Our dealers keep getting asked by cleaning contractors for a robot vacuum for station concourses, lobbies and office corridors, and we have nothing to offer them. It works alone on dry hard floors with people about. The cleaner who looks after it has no tools, so emptying it, clearing hair and string out of it and changing the battery must all go by hand. Plan on 100 a year.

It should clean a strip at least 350 mm wide, at 0.4 m/s or better, for two hours on a charge, and carry 1 kg of dust. Walls are the hard bit: along one side it must clean to within 40 mm of the wall while the body stays 150 mm clear, because customers hate scuffed glass and skirting. It has to manage 1:12 ramps and bevelled door sills 10 mm high, and stay off stairs. If it touches someone, it must stop within whatever give it has there. One stop button cuts every motor. Parked, it must fit a store bay 700 mm wide, 650 deep and 650 high. Two people will carry it up steps, so 25 kg at most, and each of the two handholds must stand 180 N. It will get shoved and snagged too: allow 200 N on the front, and 100 N backward on the end of whatever reaches the wall.

I want the build cost under 3,000 euros, with tooling written off over five years, or the dealers have no margin left. We have our own assembly hall, a small machine shop and a paint booth. Around us are the usual subcontractors: foundries, moulders, press shops, welders, sheet metal, extrusion, printed plastics, rubber, springs and circuit boards.

The designer's answer:

**Reaching the wall while the body stays away**

The wall decides the layout. The body must keep 150 mm off, yet the cleaned strip must end within 40 mm of the wall. A fixed nozzle that sticks out on one side would do it cheaply, but it would stand out among people's feet all day. A nozzle swung out on an arm goes askew: at 30 degrees a 396 mm brush covers only 343 mm, under the 350 asked. So I trail a straight nozzle behind the body and slide it sideways by 230 mm. Fully out, its end tufts stand 184 mm beyond the bumper. Drawn in by 150 mm, the most that is safe for people, it overhangs the 428 mm bumper by 34 mm, on the right only.

The slide is a 12 mm miniature rail with one runner, driven by a 6 mm toothed belt on 20-tooth pulleys. Moving the nozzle should take about 10 N. The 25 mm gearmotor gives 30 N, which is 0.19 N m at the pulley's 6.4 mm pitch radius. Rubber stops end the stroke, and inductive switches trip 9 mm before them.

A nozzle so far out will hit door frames, so it hangs on an upright pin and swings back 10 degrees, 54 mm at the tip. The spring pushes with about 66 N, 42 mm from the pin, so the tip gives way at 66 × 42 / 313 = 9 N. A switch stops the robot after the first degree. The nozzle also floats 11 degrees up and down on a cross pin, with two rollers on the floor.

**Wheels on ramps and sills**

Two 125 mm driven wheels steer by their difference in speed. If both castors were rigid, a hollow in the floor could hang the driven wheels in the air. So only the rear castor is rigid, and the front one rides on a sprung arm. Its wheel rises 23 mm and drops 13. At the foot of a 1:12 ramp it must rise 169 / 12 = 14 mm.

At 21 kg with dust, the ramp pulls back with 17 N. I allow 20 N more for rolling and nozzle drag, so each wheel needs 37 × 0.0625 / 2 = 1.2 N m. The 42 mm planetary gearmotors are rated at 2.2. At 76 rpm they give 0.5 m/s. From that speed the robot would need over half as much way again to stop, so the controller allows only the 0.4 asked.

I could put the wheels straight on the gearhead shafts, but then every knock goes into the gearhead. Instead, each wheel has a 10 mm axle in two 6000 bearings, in a milled block. At worst half the weight, 103 N, acts 23 mm outside the outer bearing and gives 24 MPa in the axle.

**Where the dust and the battery go**

The cleaner should see and lift out the dust without kneeling, so a clear canister stands on top, with the blower straight below it. Inside the body it would need 117 mm of height, and the storey there has 80, which the battery needs. Stacked like this, the lid's handle ends at about 520 mm and the beacon at 584, under the 650 limit.

Air goes from the nozzle up a corrugated hose into the canister, swirls, and passes a slotted shroud and a pleated filter to the 100 W blower. I estimate 13 l/s, still to be tested. That is 34 m/s in the 22 mm bores of riser and cuff, the tightest round passages.

The 25.6 V, 15 Ah pack slides in through a rear door onto a blind-mate plug. The riser stands in its way except at the ends of the stroke, where 9.5 mm stay free. So the robot parks with its nozzle out, and without power a hand draws it there.

**Frame and shells for a hundred a year**

The cost aim rules out big moulds for the body. The chassis is three laser-cut aluminium plates of 3, 2 and 3 mm on hexagon posts. The brackets are folded steel, in S355 where a snag on the nozzle or a shove on the bumper passes. The front shell and side covers are ABS sheet formed over simple tools. That asks for draft, so the dome tilts 1.5 degrees to leave its tool. Formed sheet has no bosses, so printed nylon blocks with threaded inserts are bonded inside. Scoops, panel and nozzle ends are printed nylon, which needs no tools. The handles are aluminium, cast round printed patterns that burn out of the mould, so they need neither tools nor draft. The machine shop faces and drills their feet.

The nozzle housing is an extrusion, because one constant section gives both the brush chamber and the motor room above it, and a die costs far less than a mould that long. Besides a small press mould for the tyres, I accept injection moulds for four pieces: the canister, which must be clear and smooth, and the lid, cradle cup and collar around it. They are the largest tooling risk.

The carrying handles screw to the upper deck, so lifting loads bypass the shells. Motors, blower, castors, rail, belts, bearings, battery, filter, hose, brush roll and sensors are bought.

**Touching people, and stairs**

The bumper moves back 12 mm on four bushes. Their V-shaped windows also turn a blow from the side into backward movement. The switches trip after 1.5 mm, which leaves 10.5. From 0.25 m/s that asks for 0.25² / (2 × 0.0105) = 3 m/s², or 63 N at 21 kg, from driven wheels that carry an estimated 105 N. So the grip must be 0.6, with no delay. The robot therefore slows to 0.25 m/s when the scanner or the ultrasonic rangers see less than a metre free.

Six sensors on the base plate, over windows in it, and two behind the nozzle look for drops. The front pair looks down 218 mm ahead of the driven axle. The front castor may cross an edge before the robot stops, but the centre of mass lies 30 mm behind the axle.

The stop button drops a relay that feeds all motors, and the drivers' relays short the wheel windings. Logic stays on.

**Leads, assembly and service**

Four boards lie on the middle shelf with their plugs facing up, and a fifth behind the front panel gathers the leads there. Leads from below pass the shelf through rubber grommets. A coiled lead follows the nozzle to a round connector in the rear wall.

Wheel drives and castors go on the base plate first, then the bumper carrier, the slide, the shelf with its boards, and the deck. Front shell, rear cover and cradle follow. The sides stay open until the leads inside are plugged in, then covers, handles, bumper and nozzle close it up. The side covers come off again with the cradle in place.

To empty the robot, the cleaner pulls the hose cuff, opens two latches and lifts the lid. Two thumb screws free the nozzle's tip, and the brush roll draws out. Two more free the battery door.

**Check against the brief**

- Strip and speed: met on open floor, 396 mm and 0.4 m/s, with nothing over on speed. With less than a metre free the robot slows to 0.25 m/s, under the 0.4 asked. Only the longer bumper stroke named below will let it keep 0.4 along walls.
- Two hours: to be tested. A new pack gives 384 Wh / 170 W = 2.3 h on paper, and one that has lost about 11 % misses the target, so packs must be replaced before that, and sooner once the wheel brakes draw current to stay open.
- 1 kg of dust: met for grit, missed for fluff. The canister holds about 1.1 litres up to the baffle's rim. 1 kg of grit at about 1.5 kg/l fills 0.7, but 1.1 litres of fluff weigh far less. Is grit what you meant, or is a far larger canister worth its bulk?
- Wall: met by size on the right side. With its end play the brush ends 28 to 31 mm from the wall when the tufts touch it, which leaves 9 mm for steering, and the body is 184 mm off. Whether the steering keeps within that is to be tested. The tufts brush the foot of the wall from 9 mm up, not the floor.
- Ramp: to be tested for grip. The motors have the torque. At the crest the front castor lacks 1 mm of drop and hangs free for a moment. Driving forward, the nozzle's rollers need 13 mm; in reverse the rear castor swings round and they need 16. They have 17 down and 19 up, where a float of 9 degrees would give only 14 and 15.
- Sills: to be tested. The nozzle's end blocks clear 3 mm and can rise 8.6 more, which leaves 1.6 over for 10. A float of 9 degrees would leave nothing. With the driven wheels on the sill, the blocks' front edge sinks 10 × 60 / 113 × 55 / 94 = 3.1 mm and scrapes, so they must be cut back to clear 4, as the housing does. In reverse, with the rear castor swung round, the edge sinks 96 / 12 × 55 / 94 = 4.7 mm even at the foot of a ramp, so the controller must cross ramp feet and sills only forward. A square step over 3 mm may catch them.
- Stairs: to be tested. With the front castor over the edge, a stop at 3 m/s² starts to tip the robot if its centre of mass is over 9.81 × 30 / 3 = 98 mm up, as I expect. The controller must brake gently there: 0.6 m/s² stops it in 0.4² / (2 × 0.6) = 0.13 m, and the driven wheels have 0.218 to the edge.
- Stopping on touch: to be tested at 0.25 m/s on the level. Down a 1:12 ramp this stroke asks a grip of (63 + 17) / 105 = 0.76, too much to rely on. Missed at 0.4 m/s, where the stroke is too short: 0.4² / (2 × 0.0105) = 7.6 m/s², or 160 N from wheels that carry 105. So it depends on the robot seeing the person first. Missed in reverse, as nothing at the rear senses a touch. Missed too at the nozzle's left end, which can't swing back: drawn in to the middle, by 167 mm, it stands 17 outside the bumper, so the controller must draw it in by 150 at most, where it is flush. The stroke must grow to 40 mm, for which the bay has depth but the rear guides, between tyre and drop sensor, need new places. The robot can then keep its 0.4 m/s near walls too: 0.4² / (2 × 0.0385) = 2.1 m/s², or 44 N. Down a ramp that asks for a grip of (44 + 17) / 105 = 0.6, to be tested with the switches' delay. Just outside the bumper, 141 mm from its pin, the nozzle has only 22 mm left after its switch trips, and 0.4² / (2 × 0.022) = 3.6 m/s² is too much to count on. So the robot must still see whoever stands ahead and slow to 0.25 m/s, though not for a wall alongside. The rear needs a switching edge, whose give sets the reversing speed. The model below does not yet have this bumper and edge, the wheel brakes, the cut-back end blocks or the wheels that come off by hand, and they hold up its release.
- Stop button: met, it cuts every motor, though the blower coasts down. On a 1:12 ramp only the shorted windings hold the robot, and I expect it to creep at about 15 mm/s. Each wheel drive needs a brake that closes without current, and that a hand can open to turn the wheel when picking off hair; the motors nearly touch, so room must be found.
- Tool-free care: met for dust, brush roll and battery. Hair wound round castors or driven wheels must be picked off in place. Missed round their axles, where the castor forks leave fingers 0.5 mm a side and the hub felts 2 mm, and only a spanner takes the wheels off. The castors, and the nozzle's rollers with their 0.3 mm a side, must pull out, and the hubs unscrew, by hand.
- Store bay: met, 613 wide, 567 deep and 584 high with the nozzle out.
- Mass: met by estimate, 20 kg.
- Handles, 180 N each: to be tested, with the screws and the deck under their feet. The grip is 12 mm thick at mid-span and sees about 20 MPa (180 × 185 / 4 over 420 mm³). The 12 mm feet, bored out for their screws, take some of the bending too. Held stiffly, they see up to 31 MPa (180 × 185 / 8 over 136 mm³). Printed nylon breaks at about 45, which is too near on steps. The heat-treated castings yield only at about 180.
- 200 N on the front: to be tested. Shared evenly it is 50 N a bush, but an off-centre shove is not shared evenly.
- 100 N on the nozzle's end: to be tested. It puts 100 × 0.271 = 27 N m on a single 45 mm runner, and up to 100 × 313 / 31 = 1,000 N on the edges that end the swing, so close to the pin. Both must first be held against the runner's rated moment and the strength of the link's arms.
- 3,000 euros: not costed. Quotes must settle it before release, with tooling spread over 500 robots. Printed and formed pieces, the extrusion and the small bought rail and belts serve it; the four injection moulds and the cast handles work against it, as will the wheel brakes and the rear edge.

design.py (build123d, millimetres) builds the pieces and their assembly, and ends with product, the parts list, where each made piece names the folder of its shop programs. Its other words: bodies: what moves as one, the first standing still; joins: how the copies of a body hold; joints: a tree, each at 0 in the pose drawn; flexible: thin and springy; stops: copies that meet at the end of a range; couples: gears, screws, belts and cables; rolls: how it runs on the floor; springs: their two ends; cables: drawn only; order: each copy with the way it comes from, and how far; show: about six seconds of the product at work; along: threaded on before the wire is fixed; slings: cloth or cord fast to two bodies; carries: the load of its use; yearly: how many are made in a year; spec: the ratings, loads, sizes and flows of such a product; drives: what moves each axis; tools: tool points with their payload. Part 1 of 5:

FILE: design.py
"""Commercial vacuum robot with a trailing nozzle that slides out to the wall. The front is -y, the robot's right is -x."""
import functools
import math
from collections import defaultdict

from build123d import *


ADD, CUT, COMMON = Mode.ADD, Mode.SUBTRACT, Mode.INTERSECT
FOOT = (Align.CENTER, Align.CENTER, Align.MIN)
SIDES = (-1, 1)
X, Y, Z = Vector(1, 0, 0), Vector(0, 1, 0), Vector(0, 0, 1)
PLAN = Plane.XY
FRONT_VIEW = Plane.XZ  # u is x, v is z, the normal is -y
SIDE_VIEW = Plane.YZ  # u is y, v is z, the normal is +x
CLEAR = {3: 3.4, 4: 4.5, 5: 5.5, 8: 9}  # clearance holes, ISO 273
CLINCH_HOLE = {3: 4.2, 4: 5.4}
PILOT = {2.9: 2.3, 3.5: 2.8}  # for tapping screws

# Front shell: a half dome
SKIRT_Z, SEAM_Y, TOP_Z, SHELL_WALL = 46, -36, 241, 3
DOME_R, FLANK_R, FLANK_Z, FLANK_ANGLE, SHOULDER_R = 193, 700, 50, 11.2, 68
DOME_TILT = 1.5  # nose down, so that its top leaves the forming tool
EYE_X, EYE_Y, EYE_Z, EYE_ANGLE, EYE_W, EYE_H = 121, -127, 145, 40, 62, 104
SCOOP_X, SCOOP_Z, SCOOP_W, SCOOP_H = 115, 143, 71, 121
PANEL_HOLE_W, PANEL_HOLE_Z = 76, (94, 226)
DOME_FOOT_ANGLE, DOME_FOOT_R, COVER_FOOT_X, COVER_FEET_Y = 66, 169, 160, (-12, 158)
CHIN_Z, CHIN_W = 80, 10

# Side covers, carrying handles and rear cover
COVER_WALL, COVER_X, COVER_FALL = 2.5, 112.5, 5.5
COVER_SECTION = [(197, 20), (196.4, 97, 8), (192.6, 104, 8), (189.5, 184, 42), (151, 231, 10), (COVER_X - 14, 244)]
REAR_Y, REAR_LEAN, COVER_EDGE_R = 195, 7, 7
POD_Y, POD_Z, POD_X = 148, 172, 188
POD_SIZE, POD_RIM = (32, 24), 2.5  # its face stands that far before the ranger's
HANDLE_X, HANDLE_W, HANDLE_FEET_Y, HANDLE_SEAT_Z = 136, 20, (-50, 135), 219
REAR_T, REAR_R = 2, 8
DOOR_X, WALL_SCREW_Z, THUMB_SCREW_Z = 102, 133, 165
CONSOLE_Z, OUTLET_X, JACK_X, SWITCH_X, FUSE_X = 217, -98, -35, 25, 86

# Front panel and scanner
PANEL_Z, PANEL_WALL = (88, 259), 2.5
PANEL_OUTLINE = [(60, PANEL_Z[0], 8), (73, 170, 300), (88, 237, 16), (66, PANEL_Z[1] - 3, 6)]
SPINE_HALF = (40, 46)
DISPLAY_Z, DISPLAY_W, DISPLAY_H, DISPLAY_LEAN = 202, 50, 14, 12
LOW_WINDOW_Z, RECEIVER = 133, (30, 170)
SCANNER_Y, SCANNER_D, SCANNER_H = -141, 44, 24
RANGER_D, RANGER_L = 16, 12

# Cradle, canister and lid, about one upright axis
BIN_Y, MOULD_WALL = 5, 2.5
COVE_R, NARROW_COVE_R = MOULD_WALL / 2, 1.2  # in the mouldings' inside corners; the second fits the upright's hollow
CUP_GATE, GATE_HOLE = (0, BIN_Y + 45), 12  # the stub of the cup's sprue stands free in a hole of the rear cover
CUP_R, CUP_BOX, CUP_TOP = 100, (94, 141), 310.5
FLUTE_ANGLES, FLUTE_W, FLUTE_DEPTH, BOX_FLUTE_Y = (-100, -50, 0, 50, 100), 26, 7, 100
BAND_R, BAND_BOX, BAND_Z = 109, (103, 150), (308, 337)
UPRIGHT_Z, UPRIGHT_HALF, UPRIGHT_TAB = 428, 23, (22, 4, 5)
STOP_AT = (72, 123)  # the stop button, on top of the cradle's rear box
BIN_Z, BIN_R = (332, 449), (90, 100.5)
LID_R, LID_Z, LID_CROWN = 104, 445, 486
GRIP_W, GRIP_TOP, GRIP_R = 38, 520, 109
HOSE_D, HOSE_BORE, HOSE_PITCH, HOSE_Y, HOSE_Z, CUFF = 31, 26, 7, 56, 494, 20
HOSE_WAY = [(-104, 47, 491), (-158, 48, 472), (-190, 69, 424), (-175, 121, 350), (-126, 258, 231)]  # 550 between the spigots; the far end of the stroke asks 520
INLET = (70, 8)
SPIGOT_D, PIN_HOLE, PIN_REAM = HOSE_BORE + 0.6, 2.9, 2.95
DUCT_FLOOR, NOTCH_LEAN = 1.5, 5
LATCH_W, LATCH_R, LATCH_Z, LATCH_SPRING_Z, LATCH_SWING = 26, 103, 460, 468, 18  # the thumb pad stands 10 high in the handle's nose
BEACON, BEACON_Z, BEACON_D, BEACON_H, STALK_D = (113.5, 55), 536, 35, (14, 34), 12
BLOWER_Z, BLOWER_D, BLOWER_MOTOR_D, THROAT_D = (247.5, 323.5), 90, 56, 34
FILTER_Z, FILTER_D, SHROUD_Z, SHROUD_R, BAFFLE_Z, BAFFLE_R = (340, 450), 70, (344, 462), (41, 46), 400, 62

# Bumper
BUMPER_R, BUMPER_Y, BUMPER_END, BUMPER_Z, BUMPER_WALL, CROWN_WALL, BUMPER_DRAFT = 211, -4, 172, 35, 3, 2.88, 2
BUMPER_TOPS = (71, 92, 62)  # front, hump, side arm
BUMPER_SCREW_ANGLES, BUMPER_SCREW_Z = (-60, -30, 0, 30, 60), 56
BUMPER_STROKE, BUMPER_FLOAT, BUMPER_RAMP = 12, 4, 50  # back, to each side, and the angle at which a side blow is led back
BUMPER_SPRING_X, BUMPER_SPRING_Z, BUMPER_TAB_Y, BUMPER_SWITCH_X = 84, 55, -114, 58
BUMPER_GUIDES = [(side * x, y) for side in SIDES for x, y in ((BUMPER_SPRING_X, -138), (184, 146))]

# Nozzle
NOZZLE_Y, NOZZLE_DEPTH, NOZZLE_Z, NOZZLE_EDGE_R = 305, 66, (4, 93), 6
NOZZLE_FRONT, NOZZLE_REAR = NOZZLE_Y - NOZZLE_DEPTH / 2, NOZZLE_Y + NOZZLE_DEPTH / 2
NOZZLE_X, END_T, BELT_COVER_T = (-372, 30), 14, 20
PAD_LENGTH, PAD_Z, PAD_T, PAD_SCREWS = 192, (7, 58), 3, [(76, 37), (102, 37)]
TUFT_COUNT, TUFT_PITCH, TUFT_SLOPE, TUFT_MIDDLE = 7, 11, 45, (NOZZLE_Y - 6, 37)
RISER_X, RISER_Y, RISER_LEAN = -115, NOZZLE_Y + 4, 24  # at either end of the stroke the battery passes it
BRUSH_D, BRUSH_MOTOR_Z, BRUSH_TEETH, DIVIDER_Z = 44, 71.4, (12, 36), 49
PORTS = [(NOZZLE_Y + side * 26, z) for side in SIDES for z in (DIVIDER_Z + 1, 86)]
ROLLER_D, ROLLER_Y, TIP_EYE = 20, NOZZLE_Y + 22, (NOZZLE_Y - 12, 72)

# Chassis: three plates on hexagon posts
EDGE_BREAK = 0.3  # of the base plate's rim and open holes
BASE_Z, BASE_R, BASE_REAR, POST_L, STEEL_T = (37, 40), 194, 203, 80, 2
SHELF_Z = (BASE_Z[1] + POST_L, BASE_Z[1] + POST_L + 2)
DECK_Z = (SHELF_Z[1] + POST_L, SHELF_Z[1] + POST_L + 3)
POSTS = [(side * 118, y) for side in SIDES for y in (-45, 160)]
BIN_POSTS = [(side * x, y) for side in SIDES for x, y in ((68, -8), (45, 62))]
POWER_HOLE, SENSOR_HOLE, DECK_HOLE, GROMMET_D, GLAND_D, SMALL_GROMMET_D = (121, -12), (106, -82), (38, -14), 20, 14, 12
BATTERY_SIZE, BATTERY_Y, PLUG_X, BATTERY_PAD_T = (180, 166, 75), 26, 74, 4

# Wheels and castors
WHEEL_D, WHEEL_W, RIM_D, TRACK, AXLE_Y = 125, 24, 105, 328, 60  # the axle lies 30 ahead of the centre of mass
GEAR_FACE_X, BLOCK_L, BLOCK_W, GEAR_PCD, GEAR_PILOT, SPACER_L = 100, 45, 56, 35, 22, 7
CASTOR_Y, CASTOR_D, CASTOR_H, CASTOR_TRAIL, CASTOR_HOLES = (-127, 155), 50, 68, 18, (96, 84)
ARM_PIVOT, ARM_SWING, ARM_SPRING_Y = (0, 54), (-12, 7), -55  # the front castor rises 23 and drops 13; a ramp of 1:12 asks 14
FORK_HALF, PIN_D, PIN_GAP = 24.5, 6, 23  # outer fork, pins and their distance, of castor arm and float link alike
SEAT_T, SEAT_H, SPRING_L = 2, 6, 43

# Nozzle slide
SLIDE_TRAVEL = 230
CARRIAGE_X = -SLIDE_TRAVEL / 2
WEB_Y, WEB_HALF, RAIL_Z, RAIL_L, RAIL_PITCH, RUNNER_L = 208, 181.5, 72, 316, 25, 45.4  # MGN12H guide
CARRIAGE_Y = WEB_Y + 13
PULLEY_X, PULLEY_TEETH, LEDGE_Z, BELT_Z, BELT_W, BELT_T = 164, 20, 96, 108, 6, 1.4  # 2 mm pitch
FLOAT_PIVOT, FLOAT_SWING, FLOAT_SPRING_Z = (233, 68), 11, 38  # the rollers rise 19 and drop 17; a ramp of 1:12 asks 16 in reverse
SWING_PIVOT, SWING_Z, SWING_HALF, SWING_BACK, SWING_PAD_T = (42, 260), 55, 30, 10, 3  # beside the carriage; the struck tip gives way by 54
LINK_Y, SWING_POST_L = NOZZLE_FRONT - SWING_PAD_T - STEEL_T, 30
FLANGE_END_Y, BELT_COVER_TAPER = 245, 3  # room for the nozzle's inner end, swung back at either end of its float
HOOD_Y, HOOD_Z, HOOD_T = 261, 121, 1.5

# Boards: size, place on the shelf, and the place of each socket on the board
BOARD_T, BOARD_Z, BOARD_MARGIN = 1.6, SHELF_Z[0] + 10, 5
BIG_BOARD, DRIVER_BOARD, DISPLAY_BOARD = (100, 70), (80, 46), (70, 34)
POWER_AT, MAIN_AT, WHEEL_DRIVER_AT, TOOL_DRIVER_AT = (52, -33), (-52, -33), (46, -96), (-46, -96)
POWER_SOCKETS = {"supply": (31, 26), "blower": (12, 26), "wheels": (31, -26), "tools": (12, -26), "stop": (-6, 28), "beacon": (-18, 28), "speed": (-30, 28), "logic": (-44, -1), "brakes": (-44, 18), "charge": (-44, -19)}
SIDE_SENSORS = ("fore", "flank", "rear", "bumper", "end")
MAIN_SOCKETS = {
    "power": (44, 8), "canister": (44, -14), "tools": (-27, -29), "wheels": (-3, -29), "front": (24, -29), "nozzle": (-30, 29), "service": (33, 14), "right ranger": (-34, -14), "left ranger": (-15, 29),
    **{f"right {name}": (-44, 20 - 10 * k) for k, name in enumerate(SIDE_SENSORS)}, **{f"left {name}": (9.5 * k - 4, 29) for k, name in enumerate(SIDE_SENSORS)},
}
DRIVER_SOCKETS = {"supply": (-22, 15.5), "brake": (-6, 17), "control": (17, 17.5), "a": (-20, -17), "b": (20, -17)}
DISPLAY_SOCKETS = {"main": (0, -11), "scanner": (-14, 11), "display": (2, 11), "receiver": (17, 11), "left": (-22, 0), "low": (-8, 0), "right": (22, 0)}


# ---------------------------------------------------------------- features that many pieces use

def polar(radius, angle, centre=(0, 0)):
    return centre[0] + radius * math.cos(math.radians(angle)), centre[1] + radius * math.sin(math.radians(angle))


def tan(angle):
    return math.tan(math.radians(angle))


def facing(point, way, across=None):
    """A place whose z axis points that way."""
    return Location(Plane(origin=point, z_dir=way, x_dir=across))


def block(x, y, z, mode=ADD, at=Location()):
    with Locations(at * Pos(*(sum(span) / 2 for span in (x, y, z)))):
        Box(*(abs(span[1] - span[0]) for span in (x, y, z)), mode=mode)


def rod(d, start, way, length, mode=ADD, end_d=None):
    with Locations(facing(start, way)):
        if end_d is None:
            Cylinder(d / 2, length, align=FOOT, mode=mode)
        else:
            Cone(d / 2, end_d / 2, length, align=FOOT, mode=mode)


def holes(d, points, way, depth):
    with Locations(*[facing(point, way) for point in points]):
        Cylinder(d / 2, depth, align=FOOT, mode=CUT)


def outline(corners, plane=Plane.XY):
    """A closed sketch through corners (u, v) or (u, v, corner radius)."""
    points, edges, ends = [Vector(c[0], c[1]) for c in corners], [], []
    for k, point in enumerate(points):
        back, on = (points[k - 1] - point).normalized(), (points[(k + 1) % len(points)] - point).normalized()
        radius, half = corners[k][2] if len(corners[k]) > 2 else 0, math.radians(back.get_angle(on)) / 2
        leg = radius / math.tan(half)
        ends.append((point + back * leg, radius and point + (back + on).normalized() * (radius / math.sin(half) - radius), point + on * leg))
    for k, (start, middle, end) in enumerate(ends):
        if middle:
            edges.append(Edge.make_three_point_arc(start, middle, end))
        if (ends[(k + 1) % len(ends)][0] - end).length > 1e-5:
            edges.append(Edge.make_line(end, ends[(k + 1) % len(ends)][0]))
    return plane * Face(Wire(edges))


def mirrored(half):
    """The corners of an outline that is symmetric about u = 0, from those of its right half."""
    return [*half, *[(-c[0], *c[1:]) for c in reversed(half) if c[0]]]


def rectangle(u, v, radius=0):
    return [(u[0], v[0], radius), (u[1], v[0], radius), (u[1], v[1], radius), (u[0], v[1], radius)]


def inset_line(corners, by):
    """An open line of rounded corners, moved to its left."""
    points, moved = [Vector(c[0], c[1]) for c in corners], []
    for k, point in enumerate(points):
        ways = [(b - a).normalized() for a, b in zip(points, points[1:])][max(k - 1, 0):k + 1]
        left = [Vector(-way.Y, way.X) for way in (ways[0], ways[-1])]
        new = point + (left[0] + left[1]) * (by / (1 + left[0].dot(left[1])))
        radius = corners[k][2] if len(corners[k]) > 2 else 0
        moved.append((new.X, new.Y, radius and max(radius - math.copysign(by, by * ways[0].cross(ways[-1]).Z), 0)))
    return moved


def prism(corners, plane, start, end, mode=ADD):
    extrude(outline(corners, plane.offset(start)), amount=end - start, dir=plane.z_dir, mode=mode)


def turned(corners, mode=ADD, at=Location()):
    """Revolves corners (radius, z) about the z axis of that place."""
    plane = Plane(at)
    revolve(outline(corners, Plane(plane.origin, plane.x_dir, -plane.y_dir)), Axis(plane.origin, plane.z_dir), mode=mode)


def bend(root, out, up, width, t=STEEL_T, length=0, angle=90, radius=None):
    """A bend in sheet. It starts at root, on the inner face, runs out and turns up; length adds a straight leg."""
    radius = radius or t
    with BuildSketch(Plane(origin=root, x_dir=out, z_dir=out.cross(up))) as section:
        with BuildLine():
            inner, outer = ([polar(r, angle * k / 2 - 90, (0, radius)) for k in range(3)] for r in (radius, radius + t))
            ThreePointArc(*inner)
            ThreePointArc(*outer)
            Line(inner[0], outer[0])
            Polyline(inner[2], *([polar(length, angle, inner[2]), polar(length, angle, outer[2])] if length else []), outer[2])
        make_face()
    extrude(section.sketch, amount=width / 2, both=True)


def slot(d, start, end, plane, depth):
    """A slot between two centres (u, v) of a plane, cut that deep to both sides."""
    with BuildSketch(plane) as shape:
        SlotCenterPoint(((start[0] + end[0]) / 2, (start[1] + end[1]) / 2), end, d)
    extrude(shape.sketch, amount=depth, both=True, mode=CUT)


def ring(outside, bore, length):
    with BuildPart() as part:
        Cylinder(outside / 2, length, align=FOOT)
        Cylinder(bore / 2, length, align=FOOT, mode=CUT)
    return part.part


def grid(half_u, half_v):
    return [(i * half_u, j * half_v) for i in SIDES for j in SIDES]


def level(points, z):
    return [(x, y, z) for x, y in points]


def disc(d, plane):
    return Face(Wire.make_circle(d / 2, plane))


def oval(width, height, plane):
    """An upright oval of four arcs."""
    a, b = width / 2, height / 2
    c = math.hypot(a, b)
    small, big = (c * c - (b - a) * c) / (2 * b), (c * c + (b - a) * c) / (2 * a)
    u, v = polar(big, math.degrees(math.atan2(b - small, big - a)), (a - big, 0))
    arcs = [((u, -v), (a, 0), (u, v)), ((u, v), (0, b), (-u, v)), ((-u, v), (-a, 0), (-u, -v)), ((-u, -v), (0, -b), (u, -v))]
    return plane * Face(Wire([Edge.make_three_point_arc(*arc) for arc in arcs]))


def creases(part, angle=45):
    """The edges at which a part's faces meet at more than that angle."""
    normals = defaultdict(list)
    for face in part.faces():
        for edge in face.edges():
            normals[edge].append(face.normal_at(edge @ 0.5))
    return [edge for edge, (first, *others) in normals.items() if others and first.get_angle(others[0]) > angle]


def edges_at(part, z):
    return [edge for edge in part.edges() if all(abs((edge @ u).Z - z) < 0.01 for u in (0, 0.5, 1))]


def mirror_of(part):
    with BuildPart() as twin:
        mirror(part, Plane.YZ)
    return twin.part


# ---------------------------------------------------------------- front shell and what it carries

DOME = Pos(0, SEAM_Y, 100) * Rot(DOME_TILT, 0, 0) * Pos(0, -SEAM_Y, -100)
FLANK_CENTRE = (DOME_R - FLANK_R, FLANK_Z)
SHOULDER_CENTRE = polar(FLANK_R - SHOULDER_R, FLANK_ANGLE, FLANK_CENTRE)


def flank(inset, plane, shift=0):
    """The dome's half section, that far inside its skin."""
    big, small = FLANK_R - inset, SHOULDER_R - inset
    with BuildSketch(plane) as section:
        with BuildLine():
            centre, knee = (FLANK_CENTRE[0] - shift, FLANK_Z), (SHOULDER_CENTRE[0] - shift, SHOULDER_CENTRE[1])
            low = polar(big, -3, centre)
            ThreePointArc(low, polar(big, 4, centre), polar(big, FLANK_ANGLE, centre))
            ThreePointArc(polar(small, FLANK_ANGLE, knee), polar(small, 50, knee), polar(small, 90, knee))
            Polyline(polar(small, 90, knee), (0, knee[1] + small), (0, low[1]), low)
        make_face()
    return section.sketch


@functools.cache
def dome(inset):
    with BuildPart() as body:
        revolve(flank(inset, SIDE_VIEW), Axis.Z)
    return body.part.moved(DOME)


def on_shoulder(bearing, slope, inset):
    """A place on the dome's shoulder, so many degrees round from the front and up from level, with z pointing out."""
    r, z = polar(SHOULDER_R - inset, slope, SHOULDER_CENTRE)
    return DOME * Rot(0, 0, bearing - 90) * Pos(r, 0, z) * Rot(0, 90 - slope, 0)


def scoop_opening(side, grow=0):
    return oval(SCOOP_W + 2 * grow, SCOOP_H + 2 * grow, Plane(origin=(side * SCOOP_X, -60, SCOOP_Z), x_dir=X, z_dir=-Y))


PANEL_HOLE = rectangle((-PANEL_HOLE_W / 2, PANEL_HOLE_W / 2), PANEL_HOLE_Z, 10)
PANEL_SCREWS = [Plane(on_shoulder(side * bearing, slope, SHELL_WALL + 0.06)) for side in SIDES for bearing, slope in ((23, 74), (19, 42))]
CHIN = DOME * Rot(0, 0, -90) * Pos(FLANK_CENTRE[0], 0, FLANK_Z) * Rot(0, math.degrees(math.acos((CHIN_Z - FLANK_Z) / FLANK_R)), 0) * Pos(0, 0, FLANK_R)
SHELL_HOLES = [*[(3.9, p.origin + p.z_dir * 5, -p.z_dir, 8) for p in PANEL_SCREWS], *[(13, Vector(side * HANDLE_X, HANDLE_FEET_Y[0], 242), -Z, 22) for side in SIDES], (3.2, Plane(CHIN).offset(2).origin, -Plane(CHIN).z_dir, 7)]


def make_front_shell():
    with BuildPart() as shell:
        add(dome(0))
        add(dome(SHELL_WALL), mode=CUT)
        block((-250, 250), (-250, SEAM_Y), (SKIRT_Z, 300), COMMON)
        for side in SIDES:
            extrude(scoop_opening(side), amount=160, dir=-Y, mode=CUT)
        prism(PANEL_HOLE, FRONT_VIEW, 100, 220, CUT)
        for d, start, way, depth in SHELL_HOLES:
            holes(d, [start], way, depth)
    return shell.part


def foot_block(wall):
    """A block for a shell's inner wall, which lies that far out along x from its threaded insert."""
    prism([(-6, 0), (6, 0), (6, 8), (wall + 4, 8), (wall + 4, 30), (wall - 6, 30), (-6, 16)], FRONT_VIEW, -6, 6)
    holes(5, [(0, 0, 0)], Z, 10)


DOME_FEET = [Rot(0, 0, side * DOME_FOOT_ANGLE - 90) * Pos(DOME_FOOT_R, 0, BASE_Z[1]) for side in SIDES]
COVER_FEET = [Pos(side * COVER_FOOT_X, y, BASE_Z[1]) * Rot(0, 0, 90 - side * 90) for side in SIDES for y in COVER_FEET_Y]


def make_dome_foot():
    with BuildPart() as foot:
        foot_block(DOME_R - SHELL_WALL - DOME_FOOT_R)
        add(dome(SHELL_WALL + 0.02).moved(DOME_FEET[1].inverse()), mode=COMMON)
    return foot.part


def make_cover_foot():
    with BuildPart() as foot:
        foot_block(COVER_SECTION[0][0] - COVER_WALL - COVER_FOOT_X)
        add(cover_body(COVER_WALL + 0.02).moved(COVER_FEET[3].inverse()), mode=COMMON)
    return foot.part


def eye_plane(side=1):
    return Plane(origin=(side * EYE_X, EYE_Y, EYE_Z), x_dir=(*polar(1, side * EYE_ANGLE), 0), z_dir=(*polar(1, side * EYE_ANGLE - 90), 0))


def dish(grow):
    """The hollow of a scoop: the oval's seat, flaring out toward the panel."""
    plane = eye_plane()
    mouth = Plane(origin=plane.from_local_coords((-27, -4, 22)), x_dir=plane.x_dir, z_dir=plane.z_dir)
    return Solid.make_loft([oval(EYE_W + 1 + 2 * grow, EYE_H + 1 + 2 * grow, plane.offset(-grow)).outer_wire(), oval(122 + 3 * grow, 128 + 2 * grow, mouth).outer_wire()], ruled=True)


def ranger_seat(plane, rim=0):
    """A sleeve for an ultrasonic ranger whose face lies in that plane, in a wall whose face stands rim before it."""
    rod(RANGER_D + 4.2, plane.offset(-RANGER_L).origin, plane.z_dir, RANGER_L + rim - 0.5)
    holes(RANGER_D + 0.4, [plane.offset(-RANGER_L).origin], plane.z_dir, RANGER_L + rim + 1)


@functools.cache
def make_left_scoop():
    with BuildPart() as seat:
        extrude(scoop_opening(1, 6), amount=160, dir=-Y)
        add(dome(SHELL_WALL), mode=COMMON)
    with BuildPart() as lip:  # it is bonded behind the shell, and its rim stands square to it
        add([Solid.extrude(face, eye_plane().z_dir * -30) for face in seat.faces() if face.normal_at().Y < -0.1])
    with BuildPart() as behind:
        add(dome(SHELL_WALL + 2))
        add(dish(2.2), mode=CUT)
    with BuildPart() as hollow:  # at its foot the dish ends on a rim of 1 in place of a feather edge
        extrude(scoop_opening(1, -1.5), amount=160, dir=-Y)
        block((SCOOP_X + 2, DOME_R), (-DOME_R, -60), (SKIRT_Z, TOP_Z))
        add(dish(0), mode=COMMON)
    with BuildPart() as scoop:
        extrude(scoop_opening(1, -0.5), amount=160, dir=-Y)
        add(dome(0), mode=COMMON)
        add(lip.part)
        add(behind.part, mode=CUT)
        add(hollow.part, mode=CUT)
        ranger_seat(eye_plane())
        slot(10, (0, -12), (0, 12), Plane(Location(eye_plane()) * Pos(-44, -2, 7.8) * Rot(0, 21, 0)), 3.4)  # sunk field in the scoop's wall
    return scoop.part


def make_right_scoop():
    return mirror_of(make_left_scoop())


def make_oval():
    """Open-cell foam, which the ranger's sound passes."""
    with BuildPart() as pad:
        extrude(oval(EYE_W, EYE_H, PLAN), amount=2)
    return pad.part


DISPLAY = Plane(origin=(0, -187, DISPLAY_Z), x_dir=X, z_dir=(0, *polar(1, 180 - DISPLAY_LEAN)))
DISPLAY_BOARD_AT = Location(DISPLAY) * Pos(0, 0, -11) * Rot(0, 180, 0)
DISPLAY_SCREWS = [(side * (DISPLAY_BOARD[0] / 2 - 4), side * (DISPLAY_BOARD[1] / 2 - 4)) for side in SIDES] + [(side * (DISPLAY_BOARD[0] / 2 - 4), -side * (DISPLAY_BOARD[1] / 2 - 4)) for side in SIDES]
LOW_EYE = Plane(origin=(0, -191, LOW_WINDOW_Z), x_dir=X, z_dir=-Y)
SCANNER_SCREWS = [(side * 15, SCANNER_Y) for side in SIDES]
CAP_SCREWS = [(side * 10, SCANNER_Y + 26) for side in SIDES]


def spine(inset):
    """The raised middle of the panel."""
    side = inset_line([(-108, 200), (-108, PANEL_Z[1]), (-170, PANEL_Z[1], 6), (-188, 220, 110), (-199.5, 146, 160), (-197, PANEL_Z[0] + 2, 4), (-150, PANEL_Z[0] + 2)], inset)
    with BuildPart() as body:
        prism(side, SIDE_VIEW, -60, 60)
        prism(mirrored([(SPINE_HALF[0] - inset, 80), (SPINE_HALF[1] - inset, 270)]), FRONT_VIEW, 90, 220, COMMON)
        if not inset:
            fillet([e for e in body.edges() if abs((e @ 0.5).X) > 30 and ((e @ 0.5).Y < -160 or (e @ 0.5).Z > PANEL_Z[1] - 0.1)], 2.4)
    return body.part


def wings(inset):
    """The shield that lies on the dome."""
    top = PANEL_Z[1] - 3
    with BuildPart() as body:
        turned([(0, 80), *inset_line([(197, 80), (195, 160, 300), (183, 217, 50), (148, top, 8), (20, top)], inset)[:-1], (0, top - inset)], at=Rot(0, 0, 90))
        half = inset_line([(0, PANEL_Z[0]), *PANEL_OUTLINE, (0, PANEL_Z[1] + 2)], inset)[1:-1]
        prism(mirrored(half), FRONT_VIEW, 116 + inset, 220, COMMON)
    return body.part


def make_front_panel():
    with BuildPart() as bosses:
        for place in PANEL_SCREWS:
            rod(9, place.origin, place.z_dir, 34)
        add(wings(1), mode=COMMON)
    with BuildPart() as tongue:  # hooks behind the shell, where the chin's screw holds the panel's foot
        block((-CHIN_W / 2, CHIN_W / 2), (-200, -181), (CHIN.position.Z - 5, PANEL_HOLE_Z[0] + 7))
        add(dome(SHELL_WALL + 0.05), mode=COMMON)
        block((-CHIN_W / 2, CHIN_W / 2), (-196, -185), (PANEL_HOLE_Z[0] + 1, PANEL_HOLE_Z[0] + 7))
        holes(PILOT[2.9], [CHIN.position], -Plane(CHIN).z_dir, 14)
    with BuildPart() as field:
        prism(mirrored([(24, LOW_WINDOW_Z + 17, 2), (32, DISPLAY_Z - 21, 2)]), FRONT_VIEW, 180, 210)
        add(spine(1), mode=CUT)
    with BuildPart() as panel:
        add([wings(0), spine(0)])
        add([wings(PANEL_WALL), spine(PANEL_WALL)], mode=CUT)
        add(bosses.part)
        add(dome(-0.35), mode=CUT)
        add(tongue.part)
        add(field.part, mode=CUT)
        for place in PANEL_SCREWS:
            holes(PILOT[3.5], [place.origin], place.z_dir, 13.7)
        # display: a sunk field, the window, a seat behind it and four posts for its board
        prism(rectangle((-35, 35), (-18, 19), 4), DISPLAY, -5, 1.4)
        prism(rectangle((-32, 32), (-15, 16), 3), DISPLAY, -1, 15, CUT)
        prism(rectangle((-DISPLAY_W / 2 - 0.3, DISPLAY_W / 2 + 0.3), (-DISPLAY_H / 2 - 0.3, DISPLAY_H / 2 + 0.3)), DISPLAY, -10, 0, CUT)
        for u, v in DISPLAY_SCREWS:
            rod(6.5, DISPLAY.from_local_coords((u, v, -11)), DISPLAY.z_dir, 7)
            holes(PILOT[2.9], [DISPLAY.from_local_coords((u, v, -11))], DISPLAY.z_dir, 8.6)
        # low window of the forward ranger, and the eye of the remote control
        prism(mirrored([(21, LOW_WINDOW_Z - 15, 3), (26.5, LOW_WINDOW_Z + 15, 3)]), FRONT_VIEW, 188.5, 197.5)
        prism(mirrored([(19, LOW_WINDOW_Z - 12.5, 2), (24, LOW_WINDOW_Z + 12.5, 2)]), FRONT_VIEW, 191, 210, CUT)
        ranger_seat(LOW_EYE)
        rod(11, (RECEIVER[0], -188, RECEIVER[1]), -Y, 6)
        holes(7.4, [(RECEIVER[0], -186, RECEIVER[1])], -Y, 15)
        holes(CLEAR[3], level(SCANNER_SCREWS + CAP_SCREWS, PANEL_Z[1] - 4), Z, 5)
        holes(9, [(0, SCANNER_Y - 12, PANEL_Z[1] - 4)], Z, 5)
    return panel.part


def make_scanner_cap():
    top = PANEL_Z[1] + SCANNER_H + 1
    with BuildPart() as cap:
        prism(mirrored([(30, SCANNER_Y - 24, 24), (30, SCANNER_Y + 29.5, 8)]), PLAN, top, top + 5)
        chamfer(cap.edges().group_by(Axis.Z)[-1], 1.5)
        prism(rectangle((-16, 16), (SCANNER_Y + 22.6, SCANNER_Y + 29.4), 2), PLAN, PANEL_Z[1], top)
        holes(PILOT[2.9], level(CAP_SCREWS, PANEL_Z[1]), Z, 9)
    return cap.part


# ---------------------------------------------------------------- side covers, handles, rear cover

@functools.cache
def cover_body(inset):
    """The left side cover as a solid, that far inside its skin. It falls toward the rear, and a bevel leads it down to the dome."""
    section, fall = inset_line(COVER_SECTION, inset), Pos(0, SEAM_Y, 0) * Rot(-COVER_FALL, 0, 0) * Pos(0, -SEAM_Y, 0)
    lean = Vector(tan(REAR_LEAN), 1, 0).normalized()
    rear = Plane(origin=Vector(COVER_X, REAR_Y, 0) - lean * inset, z_dir=lean)
    stations = [Plane(origin=(0, SEAM_Y + y, 0), x_dir=X, z_dir=-Y) for y in (-8, 20)]
    with BuildPart() as bevel:
        loft([flank(inset * 1.4 + out, plane, 3.5) for out, plane in zip((8, -20), stations)], ruled=True)
        extrude(flank(inset * 1.4 - 20, stations[1], 3.5), amount=260, dir=Y)
    with BuildPart() as body:
        prism([*section, (section[-1][0], section[0][1])], Plane(fall * Location(FRONT_VIEW)), 90, -260)
        split(bisect_by=rear, keep=Keep.BOTTOM)
        fillet([e for e in body.edges() if abs(rear.to_local_coords(e @ 0.5).Z) < 1e-4 and (e @ 0.5).X > COVER_X and (e @ 0.5).Z > 20], COVER_EDGE_R - inset)
        add(bevel.part, mode=COMMON)
    return body.part


COVER_HOLES = [(13, Vector(HANDLE_X, HANDLE_FEET_Y[1], 228), -Z, 22), (RANGER_D + 4.5, Vector(POD_X + 6, POD_Y, POD_Z), -X, 26)]


@functools.cache
def make_left_cover():
    with BuildPart() as cover:
        add(cover_body(0))
        add(cover_body(COVER_WALL), mode=CUT)
        block((COVER_X, 250), (SEAM_Y + 0.5, 250), (SKIRT_Z, 300), COMMON)
        for d, start, way, depth in COVER_HOLES:
            holes(d, [start], way, depth)
    return cover.part


def make_right_cover():
    return mirror_of(make_left_cover())


def pod_plane(side=1):
    return Plane(origin=(side * POD_X, POD_Y, POD_Z), x_dir=Y * side, z_dir=X * side)


@functools.cache
def make_left_pod():
    with BuildPart() as pod:
        prism(rectangle(*((-size / 2, size / 2) for size in POD_SIZE), 5), pod_plane(), -18, POD_RIM)
        add(cover_body(-0.22), mode=CUT)
        ranger_seat(pod_plane(), POD_RIM)
    return pod.part


def make_right_pod():
    return mirror_of(make_left_pod())


@functools.cache
def make_left_handle():
    front, rear = HANDLE_FEET_Y
    with BuildPart() as tongue:
        prism([(HANDLE_X - 30, front - 16, 4), (HANDLE_X + 4, front - 12, 4), (HANDLE_X + 4, front + 10, 3), (HANDLE_X - 10, front + 10, 3), (HANDLE_X - 30, front - 5, 4)], PLAN, 226, 250)
        add(dome(-3.5), mode=COMMON)
    with BuildPart() as handle:
        with BuildSketch(SIDE_VIEW.offset(HANDLE_X)):
            with BuildLine():
                upper = Spline((front - 15, 224), (front - 3, 243), (-12, 262), (45, 270), (105, 259), (rear + 7, 236), (rear + 14, 205))
                lower = Spline((front + 16, 224), (-16, 245), (14, 255), (50, 258), (95, 250), (rear - 16, 233), (rear - 10, 205))
                Line(upper @ 0, lower @ 0)
                Line(upper @ 1, lower @ 1)
            make_face()
        extrude(amount=HANDLE_W / 2, both=True)
        fillet([e for e in handle.edges() if e.length > 100], 4)
        add(tongue.part)
        add([dome(-0.3), cover_body(-0.3)], mode=CUT)
        for y, top in ((front, 237), (rear, 224)):
            rod(12, (HANDLE_X, y, DECK_Z[1]), Z, top - DECK_Z[1])
            holes(CLEAR[4], [(HANDLE_X, y, DECK_Z[1])], Z, 50)
            holes(8, [(HANDLE_X, y, HANDLE_SEAT_Z)], Z, 50)
    return handle.part


def make_right_handle():
    return mirror_of(make_left_handle())


DOOR_SCREWS, WALL_SCREWS = ([(side * DOOR_X, z) for side in SIDES] for z in (THUMB_SCREW_Z, WALL_SCREW_Z))
SOCKET_X, SOCKET_T, SOCKET_LIP, SOCKET_LEAD_X = 103, 6, 10.4, 100  # the cover's hole passes the beacon's plug
SOCKET_SCREWS = [(SOCKET_X - 1, BEACON[1] + side * 17) for side in SIDES]
CRADLE_FEET = [(side * (SOCKET_X - 1), 113) for side in SIDES]


def make_rear_cover():
    half, under, t = COVER_X - 0.5, TOP_Z - REAR_T, REAR_T
    flat, knee = half - 2 * t, REAR_Y - REAR_R - t
    door = BATTERY_SIZE[0] / 2 + 2
    with BuildPart() as cover:
        block((-flat, flat), (SEAM_Y + 0.5, knee), (under, TOP_Z))
        bend((0, knee, under), Y, -Z, 2 * flat, t, under - REAR_R - SHELF_Z[1] - 1, radius=REAR_R)
        for side in SIDES:
            bend((side * flat, (SEAM_Y + 0.5 + knee) / 2, under), X * side, -Z, knee - SEAM_Y - 0.5, t)
            prism([(SEAM_Y + 0.5, under - t), (knee, under - t), (REAR_Y - 0.5, under - t - 9, 4), (REAR_Y - 0.5, DECK_Z[1] + 3), (SEAM_Y + 0.5, DECK_Z[1] + 3)], SIDE_VIEW, side * (half - t), side * half)
        block((-half, half), (REAR_Y - t, REAR_Y), (SHELF_Z[1] + 1, DECK_Z[1] + 1))
        prism(rectangle((-door, door), (100, DECK_Z[0] - 3), 3), FRONT_VIEW, -REAR_Y - 1, -REAR_Y + t + 0.4, CUT)
        prism(rectangle((SWITCH_X - 9.6, SWITCH_X + 9.6), (CONSOLE_Z - 6.45, CONSOLE_Z + 6.45)), FRONT_VIEW, -REAR_Y - 1, -REAR_Y + t + 1, CUT)
        for d, x in ((8.2, JACK_X), (12.2, OUTLET_X), (12.2, FUSE_X)):
            holes(d, [(x, REAR_Y, CONSOLE_Z)], -Y, t)
        holes(CLINCH_HOLE[4], [(x, REAR_Y, z) for x, z in DOOR_SCREWS], -Y, t)
        holes(CLEAR[4], [(x, REAR_Y, z) for x, z in WALL_SCREWS], -Y, t)
        holes(CLEAR[5], level(BIN_POSTS, under), Z, t)
        holes(CLINCH_HOLE[4], level(SOCKET_SCREWS + CRADLE_FEET, under), Z, t)
        holes(GLAND_D, [(*DECK_HOLE, under)], Z, t)
        holes(GATE_HOLE, [(*CUP_GATE, under)], Z, t)
        holes(SOCKET_LIP + 0.6, [(SOCKET_LEAD_X, BEACON[1], under)], Z, t)
    return cover.part


def make_battery_door():
    with BuildPart() as door:
        prism(rectangle((-DOOR_X - 9, DOOR_X + 9), (HOOD_Z + 2, DECK_Z[0] - 1), 5), FRONT_VIEW, -REAR_Y - REAR_T, -REAR_Y)
        holes(CLEAR[4], [(x, REAR_Y, z) for x, z in DOOR_SCREWS], Y, REAR_T)
        holes(9, [(x, REAR_Y, z) for x, z in WALL_SCREWS], Y, REAR_T)  # it hangs on these screws' heads
        for k in range(-4, 5):
            slot(4, (k * 16, 183), (k * 16, 192), FRONT_VIEW.offset(-REAR_Y), 3)
    return door.part


def make_battery_pad():  # two on the door press the pack onto its plug, two under the deck catch it on a bump
    with BuildPart() as pad:
        prism(rectangle((-15, 15), (-15, 15), 3), PLAN, 0, BATTERY_PAD_T)
    return pad.part


# ---------------------------------------------------------------- bumper

BUMPER_ARC = math.pi * BUMPER_R / 2
HUMP = (BUMPER_ARC - 150, BUMPER_ARC - 12, BUMPER_ARC + 95)  # where it starts, peaks and ends, measured along the bumper from the front


def bumper_top(run):
    front, hump, arm = BUMPER_TOPS
    rise, fall = ((1 - math.cos(math.pi * min(max((abs(run) - a) / (b - a), 0), 1))) / 2 for a, b in zip(HUMP, HUMP[1:]))
    return front + (hump - front) * rise + (arm - hump) * fall


def bumper_lofts(section):
    """Front, humps and arms, lofted through section(top, under): corners with u outward, for the heights of the outer and the inner line."""
    marks = [HUMP[0], BUMPER_ARC, HUMP[2], BUMPER_ARC + BUMPER_END + 30]
    marks = [-run for run in reversed(marks)] + marks
    for start, end in zip(marks, marks[1:]):
        wires = []
        for k in range(9):
            run = start + (end - start) * k / 8
            out = Vector(*polar(1, max(min(run / BUMPER_ARC, 1), -1) * 90 - 90))
            plane = Plane(origin=out * BUMPER_R + Y * (BUMPER_Y + max(abs(run) - BUMPER_ARC, 0)), x_dir=out, z_dir=out.cross(Z))
            top, slope = bumper_top(run), bumper_top(run + 0.5) - bumper_top(run - 0.5)
            wires.append(outline(section(top, top + BUMPER_WALL - CROWN_WALL * math.hypot(1, slope)), plane).outer_wire())
        yield Solid.make_loft(wires)


def bumper_line(top, inset):
    """Lip, face and crown; the face crosses u = 0 at the height of the screws."""
    face = lambda z: (BUMPER_SCREW_Z - z) * tan(BUMPER_DRAFT)
    return inset_line([(3.4, BUMPER_Z - 7), (2.8, BUMPER_Z + 7, 4), (face(BUMPER_Z + 11), BUMPER_Z + 11, 4), (face(top), top, 6), (-20, top + 0.8)], inset)


def bumper_place(run, inset=0):
    """A place on the face at the height of the screws, z outward: at an angle from the front, or at (side, y) on an arm."""
    spot = Pos(0, BUMPER_Y) * Rot(0, 0, run - 90) if not isinstance(run, tuple) else Pos(0, run[1]) * Rot(0, 0, 90 - run[0] * 90)
    return spot * Pos(BUMPER_R, 0, BUMPER_SCREW_Z) * Rot(0, 90 - BUMPER_DRAFT, 0) * Pos(0, 0, -inset)


BUMPER_FIXINGS = [*BUMPER_SCREW_ANGLES, *[(side, 55) for side in SIDES]]
CROWN_R = BUMPER_R - 8
BUMPER_INSIDE = mirrored([(CROWN_R, BUMPER_Y - CROWN_R, CROWN_R), (CROWN_R, BUMPER_END + 30)])


def make_bumper():
    with BuildPart() as bumper:
        add(list(bumper_lofts(lambda top, under: [*bumper_line(top, 0), *reversed(bumper_line(under, BUMPER_WALL))])))
        block((-250, 250), (-250, BUMPER_END), (BUMPER_Z, 120), COMMON)
        prism(BUMPER_INSIDE, PLAN, 45, 120, CUT)
        with Locations(*[bumper_place(run, 2) for run in BUMPER_FIXINGS]):
            Cylinder(CLEAR[3] / 2, 8, mode=CUT)
    return bumper.part


CARRIER_Z, BUSH_D, BUSH_FLANGE = BASE_Z[1] + 1, 8, 22


def guide_window(x, y):
    """At rest the bush lies in the point of the V. A blow from the side rides up a flank, and so moves the bumper back as well."""
    r = BUSH_D / 2 + 0.3
    half, front, point = BUMPER_FLOAT + r, y - BUMPER_STROKE - BUSH_D / 2, y - 0.3 + r / math.sin(math.radians(BUMPER_RAMP))
    knee = point - half / tan(BUMPER_RAMP)
    return [(x, point, r), (x - half, knee, r), (x - half + 1.5, front, r), (x + half - 1.5, front, r), (x + half, knee, r)]


def make_bumper_carrier():
    t, top = STEEL_T, CARRIER_Z + STEEL_T
    outer, inner, arm = BUMPER_R - 9, BUMPER_R - 25, TRACK / 2 + WHEEL_W / 2 + 14
    lobe, (guide_x, guide_y) = (BUMPER_SPRING_X - 16, BUMPER_SPRING_X + 16), BUMPER_GUIDES[-1]
    with BuildPart() as carrier:
        prism(mirrored([(outer, BUMPER_Y - outer, outer), (outer, guide_y + 9, 3)]), PLAN, CARRIER_Z, top)
        with BuildPart(mode=Mode.PRIVATE) as inside:
            rod(2 * inner, (0, BUMPER_Y, CARRIER_Z), Z, t)
            block((-200, 200), (0, 200), (CARRIER_Z, top), CUT)
            prism(mirrored([(inner - 14, -66), (arm - 2, -44), (arm, -20), (arm, guide_y - 22, 2), (guide_x - 13, guide_y - 22, 3), (guide_x - 13, guide_y + 15)]), PLAN, CARRIER_Z, top)
        add(inside.part, mode=CUT)
        for side in SIDES:
            prism([(side * lobe[0], -184), (side * lobe[1], -168), (side * lobe[1], BUMPER_TAB_Y - 2 * t), (side * lobe[0], BUMPER_TAB_Y - 2 * t)], PLAN, CARRIER_Z, top)
            bend((side * BUMPER_SPRING_X, BUMPER_TAB_Y - 2 * t, top), Y, Z, lobe[1] - lobe[0], length=19)
            prism(rectangle((side * (BUMPER_SWITCH_X - 8), side * lobe[0]), (top + t + 1, top + t + 19)), FRONT_VIEW, -BUMPER_TAB_Y, t - BUMPER_TAB_Y)  # the switch's flag
            holes(CLINCH_HOLE[4], [(side * BUMPER_SPRING_X, BUMPER_TAB_Y, BUMPER_SPRING_Z)], -Y, t)
        for x, y in BUMPER_GUIDES:
            prism(guide_window(x, y), PLAN, CARRIER_Z, top, CUT)
        for run in BUMPER_FIXINGS:
            face = Plane(bumper_place(run, BUMPER_WALL + 0.1))
            out = Vector(face.z_dir.X, face.z_dir.Y).normalized()
            reach = (2 * t - (BUMPER_SCREW_Z - top - t) * math.sin(math.radians(BUMPER_DRAFT))) / math.cos(math.radians(BUMPER_DRAFT))
            root = Vector(face.origin.X, face.origin.Y, top) - out * reach
            block((-8, 0), (-6, 6), (-t, 0), at=facing(root, Z, out))
            bend(root, out, Z, 12, length=17, angle=90 + BUMPER_DRAFT)
            holes(CLINCH_HOLE[3], [face.offset(0.5).origin], -face.z_dir, t + 1)
    return carrier.part


# ---------------------------------------------------------------- cradle, canister and lid

BIN = Pos(0, BIN_Y)


def cradle_plan(radius, box, z):
    """A circle with a square box behind it."""
    half, rear = box
    cross = BIN_Y + math.sqrt(radius ** 2 - half ** 2)
    with BuildSketch(PLAN.offset(z)) as plan:
        with BuildLine():
            ThreePointArc((-half, cross), (0, BIN_Y - radius), (half, cross))
            FilletPolyline((half, cross), (half, rear), (-half, rear), (-half, cross), radius=half - 87)
        make_face()
    return plan.sketch


def cradle_body(radius, box, z, inset, draft):
    """Lofted between two heights; the sizes hold at the first, and it narrows by the draft toward the second."""
    insets = (inset, inset + abs(z[1] - z[0]) * tan(draft))
    return Solid.make_loft([cradle_plan(radius - by, (box[0] - by, box[1] - by), at).face().outer_wire() for by, at in zip(insets, z)], ruled=True)


FLUTES = [*(BIN * Rot(0, 0, angle) for angle in FLUTE_ANGLES), *(Pos(side * (CUP_BOX[0] - CUP_R), BOX_FLUTE_Y) * Rot(0, 0, side * 90) for side in SIDES)]


def flutes(grow):
    """The grooves down the cradle's wall, wider at their feet."""
    ends = [(TOP_Z - 2, 1.6), (BAND_Z[0] + grow * 2, 0)]
    wires = [outline(rectangle((-FLUTE_W / 2 - grow - more, FLUTE_W / 2 + grow + more), (-CUP_R - 10, FLUTE_DEPTH + grow + more - CUP_R), 1.5 + grow), PLAN.offset(z)).outer_wire() for z, more in ends]
    with BuildPart() as groove:
        add(Solid.make_loft(wires, ruled=True))
        if not grow:
            fillet(edges_at(groove, BAND_Z[0]), COVE_R)
    return [groove.part.moved(place) for place in FLUTES]


@functools.cache
def cup_envelope():
    with BuildPart() as body:
        add(cradle_body(CUP_R, CUP_BOX, (BAND_Z[0], TOP_Z), 0, 1.4))
        add(cradle_body(BAND_R, BAND_BOX, (CUP_TOP, BAND_Z[0]), MOULD_WALL + 0.4, 1))
        fillet(body.faces().filter_by(Plane.XY).sort_by(Axis.Z)[1].inner_wires()[0].edges(), COVE_R)  # under the flange
        add(flutes(0), mode=CUT)
    return body.part


def rib_ring(radius, root, tip, thickness=1.5):
    """A drafted ring rib about the canister's axis; radius is its inside."""
    lean = abs(tip - root) * tan(1)
    turned([(radius, root), (radius + thickness + lean, root), (radius + thickness, tip), (radius + lean, tip)], at=BIN)


def make_cradle_cup():
    floor = TOP_Z + MOULD_WALL
    with BuildPart() as room:
        add(cradle_body(CUP_R, CUP_BOX, (CUP_TOP + 1, floor), MOULD_WALL - 0.1, 1.4))
        fillet([e for e in creases(room, 10) if e not in creases(room)], 20)  # where the round meets the box
        add(flutes(MOULD_WALL), mode=CUT)
        fillet([e for e in creases(room) if floor + 1 < (e @ 0.5).Z < CUP_TOP], 2)  # beside the flutes
        fillet(edges_at(room, floor), COVE_R)
    with BuildPart() as cup:
        add(cup_envelope())
        add(room.part, mode=CUT)
        rib_ring(BLOWER_MOTOR_D / 2 + 0.5, floor, floor + 8)
        holes(CLEAR[5], level(BIN_POSTS, TOP_Z), Z, MOULD_WALL)
        holes(GLAND_D, [(*DECK_HOLE, TOP_Z)], Z, MOULD_WALL)
    return cup.part


def make_cradle_foot():
    """One stands at each side of the cradle's rear box, and steadies it."""
    with BuildPart() as foot:
        prism(mirrored([(22, 0), (22, 13, 1.5), (12, 13, 1.5), (12, SOCKET_T, 1)]), SIDE_VIEW, -8, 8)
        holes(CLEAR[4], [(0, 0, 0)], Z, SOCKET_T)
    return foot.part


def bin_radius(z):
    return BIN_R[0] + (BIN_R[1] - BIN_R[0]) * (z - BIN_Z[0]) / (BIN_Z[1] - BIN_Z[0])


def tapered(low, high, mode=ADD, at=Location()):
    """A drafted block between two level rectangles, each as (half width, y from, y to, z)."""
    loft([at * outline(rectangle((-half, half), (start, end)), PLAN.offset(z)) for half, start, end, z in (low, high)], ruled=True, mode=mode)


KEY_R, KEY_TOP = 95, 405  # a fin on the canister's front drops into a groove behind the upright, so that the hose can't turn it


def bin_key(grow, mode):
    tapered((0.8 + grow, -KEY_R - grow, -80, BIN_Z[0]), (1.6 + 1.5 * grow, -KEY_R - 1 - grow, -80, KEY_TOP), mode, BIN if grow else Location())


def collar_body(inset):
    wall = cradle_body(BAND_R, BAND_BOX, (BAND_Z[0], UPRIGHT_Z + 2), inset, 1)
    on_wall = lambda point: wall.shell().distance_to(point) < 0.01
    half = inset_line([(125, BAND_Z[1]), (UPRIGHT_HALF + 10, BAND_Z[1], 36), (UPRIGHT_HALF, UPRIGHT_Z, 4), (0, UPRIGHT_Z)], inset)[:-1]
    with BuildPart() as top:
        prism(mirrored([(125, 300), *half]), FRONT_VIEW, 0, 130)
        block((-125, 125), (-10, 160), (300, BAND_Z[1] - inset))
    with BuildPart() as body:
        add(wall)
        add(top.part, mode=COMMON)
        fillet([e for e in body.edges() if min((e @ u).Z for u in (0, 0.5, 1)) > BAND_Z[1] - inset - 0.01 and on_wall(e @ 0.5)], COVE_R if inset else 2.5)
    return body.part


WELL_STEP = (BLOWER_MOTOR_D / 2 + 1, 2)
PEG_R, PEG_TOP = (THROAT_D / 2 - 0.4, THROAT_D / 2 - 0.85), BIN_Z[0] + 22  # enters the canister's tube, so that the hose can't tip it
POST_TOP = TOP_Z + MOULD_WALL + POST_L
GUARD_BARS, GUARD_H = 6, 12  # they keep fingers from the impeller, and their cone leads the canister onto the peg
EXHAUST_Y, EXHAUST_SLOTS, EXHAUST_PITCH = (116, 136), 15, 7

@functools.cache
def collar_envelope():
    (step_r, step), (tab_w, tab_t, tab_h), tab_y = WELL_STEP, UPRIGHT_TAB, -bin_radius(UPRIGHT_Z) - 1.6
    with BuildPart() as body:
        add(collar_body(0))
        turned([(0, BIN_Z[0] - step), (step_r, BIN_Z[0] - step, COVE_R), (step_r + 0.5, BIN_Z[0]), (bin_radius(BIN_Z[0]) + 0.8, BIN_Z[0], 3), (bin_radius(440) + 0.8, 440), (0, 440)], CUT, BIN * Rot(0, 0, 90))
        turned([(0, BIN_Z[0] - step - 1), (PEG_R[0] + 2, BIN_Z[0] - step - 1), (PEG_R[0] + 2, BIN_Z[0] - step), (PEG_R[0], BIN_Z[0] - step, COVE_R), (PEG_R[1], PEG_TOP - 1), (PEG_R[1] - 0.6, PEG_TOP), (0, PEG_TOP)], at=BIN * Rot(0, 0, 90))
        for k in range(GUARD_BARS // 2):
            tapered((1, 1 - PEG_R[1], PEG_R[1] - 1, PEG_TOP), (0.8, -2, 2, PEG_TOP + GUARD_H), at=BIN * Rot(0, 0, 360 * k / GUARD_BARS))
        bin_key(0.6, CUT)
        tapered((tab_w / 2, tab_y - tab_t, tab_y, UPRIGHT_Z - 1), (tab_w / 2 - 0.3, tab_y - tab_t + 0.3, tab_y - 0.3, UPRIGHT_Z + tab_h), at=BIN)
        for x, y in BIN_POSTS:
            turned([(0, POST_TOP + MOULD_WALL), (5.25, POST_TOP + MOULD_WALL, 0.5), (5.5, BIN_Z[0] + 1), (0, BIN_Z[0] + 1)], CUT, Pos(x, y))  # its cove clears the screw's head
    return body.part


def make_cradle_collar():
    w, (step_r, step) = MOULD_WALL, WELL_STEP
    rim = bin_radius(BIN_Z[0]) + 0.8
    with BuildPart() as room:
        add(collar_body(w))
        turned([(0, BIN_Z[0] - step - w), (step_r + 2, BIN_Z[0] - step - w), (step_r + 2.5, BIN_Z[0] - w, COVE_R), (rim + w - 0.2, BIN_Z[0] - w, 4), (bin_radius(440) + 0.3 + w, 440), (0, 440)], CUT, BIN * Rot(0, 0, 90))
        fillet([e for e in creases(room) if (e @ 0.5).Z > BAND_Z[1] - w - 0.01], NARROW_COVE_R)  # round the well
        tapered((3.6, -KEY_R - 2.8, -80, BIN_Z[0] - w), (4.8, -KEY_R - 3.9, -80, KEY_TOP + 2), CUT, BIN)
        for x, y in BIN_POSTS:
            turned([(0, POST_TOP), (7.5, POST_TOP), (7.6, BIN_Z[0] - w, COVE_R), (10, BIN_Z[0] - w), (10, BIN_Z[0]), (0, BIN_Z[0])], CUT, Pos(x, y))
    with BuildPart() as collar:
        add(collar_envelope())
        add(room.part, mode=CUT)
        rib_ring(BLOWER_D / 2 + 0.5, BIN_Z[0] - w, BLOWER_Z[1] - 4)
        rod(2 * PEG_R[0] - 4, (0, BIN_Y, BIN_Z[0] - step - w), Z, PEG_TOP - BIN_Z[0] + step + w, CUT, 2 * PEG_R[1] - 4.6)
        holes(CLEAR[5], level(BIN_POSTS, POST_TOP), Z, w)
        holes(16.2, [(*STOP_AT, BAND_Z[1])], -Z, w)
        with BuildSketch(PLAN.offset(BAND_Z[1] - w)):
            with Locations((0, sum(EXHAUST_Y) / 2)):
                with GridLocations(EXHAUST_PITCH, 1, EXHAUST_SLOTS, 1):
                    SlotOverall(EXHAUST_Y[1] - EXHAUST_Y[0], 4, rotation=90)
        extrude(amount=w, mode=CUT)
    return collar.part


def make_exhaust_foam():
    with BuildPart() as foam:
        prism(rectangle((-58, 58), (-17, 17), 4), PLAN, 0, 10)
    return foam.part


def make_blower_ring():  # closed-cell sponge, squeezed from 6 to 4
    return ring(BLOWER_MOTOR_D, THROAT_D, 6)


def make_throat_seal():  # soft and narrow, so that the canister's weight squeezes it from 3 to 2
    return ring(THROAT_D + 10, THROAT_D + 1, 3)


def make_lid_seal():  # closed-cell sponge, which a hand squeezes from 4 to 2.6 with about 40 N
    return ring(2 * BIN_R[1] + 1, 2 * BIN_R[1] - 8, LID_SEAL_T)


LUG_R, LUG_Z, TUBE_TOP = BIN_R[1] + 4, BIN_Z[1] - 3, BIN_Z[0] + 26


@functools.cache
def canister_envelope():
    with BuildPart() as body:
        turned([(0, TUBE_TOP), (THROAT_D / 2 - 0.5, TUBE_TOP), (THROAT_D / 2, BIN_Z[0], 1), (BIN_R[0], BIN_Z[0], 8), (BIN_R[1], BIN_Z[1]), (0, BIN_Z[1])])
        prism(rectangle((-12, 12), (-LUG_R, LUG_R), 1.5), PLAN, LUG_Z, BIN_Z[1])
        bin_key(0, ADD)
    return body.part


def make_canister():
    w = MOULD_WALL
    with BuildPart() as canister:
        add(canister_envelope())
        turned([(0, TUBE_TOP), (THROAT_D / 2 + 2, TUBE_TOP), (THROAT_D / 2 + w, BIN_Z[0] + w, 1), (bin_radius(BIN_Z[0] + w) - w, BIN_Z[0] + w, 8 - w), (BIN_R[1] - w, BIN_Z[1]), (0, BIN_Z[1])], CUT)
    return canister.part


LID_LINE = [(LID_R, LID_Z), (LID_R - 0.3, LID_Z + 10, 3), (LID_R - 10, LID_Z + 11, 6), (42, LID_CROWN, 110), (0, LID_CROWN)]
LID_SEAT_Z, LID_SEAL_T = BIN_Z[1] + 2.6, 4
GRIP_SCREWS = [(side * 10, y) for side in SIDES for y in (-76, 76)]
SHROUD_SCREWS = [(0, side * 54) for side in SIDES]
GRIP_SEAT_Z = 460


@functools.cache
def lid_envelope():
    with BuildPart() as body:
        turned([*LID_LINE, (0, LID_Z)])
    return body.part


def lug_notch():
    """The corners of the notches for the canister's lugs, seen from the front; their ends lean, so that the mould's parting can follow them."""
    half, top = LATCH_W / 2 + 1.5, BIN_Z[1] + 0.5
    return mirrored([(half + (top - LID_Z) * tan(NOTCH_LEAN), LID_Z), (half, top)])


def inlet_slot():
    """Where the handle's duct opens through the lid."""
    slot(23, (INLET[0] + 2, INLET[1] - BIN_Y + 6), (INLET[0] - 6, INLET[1] - BIN_Y + 18), PLAN.offset(470), 16)
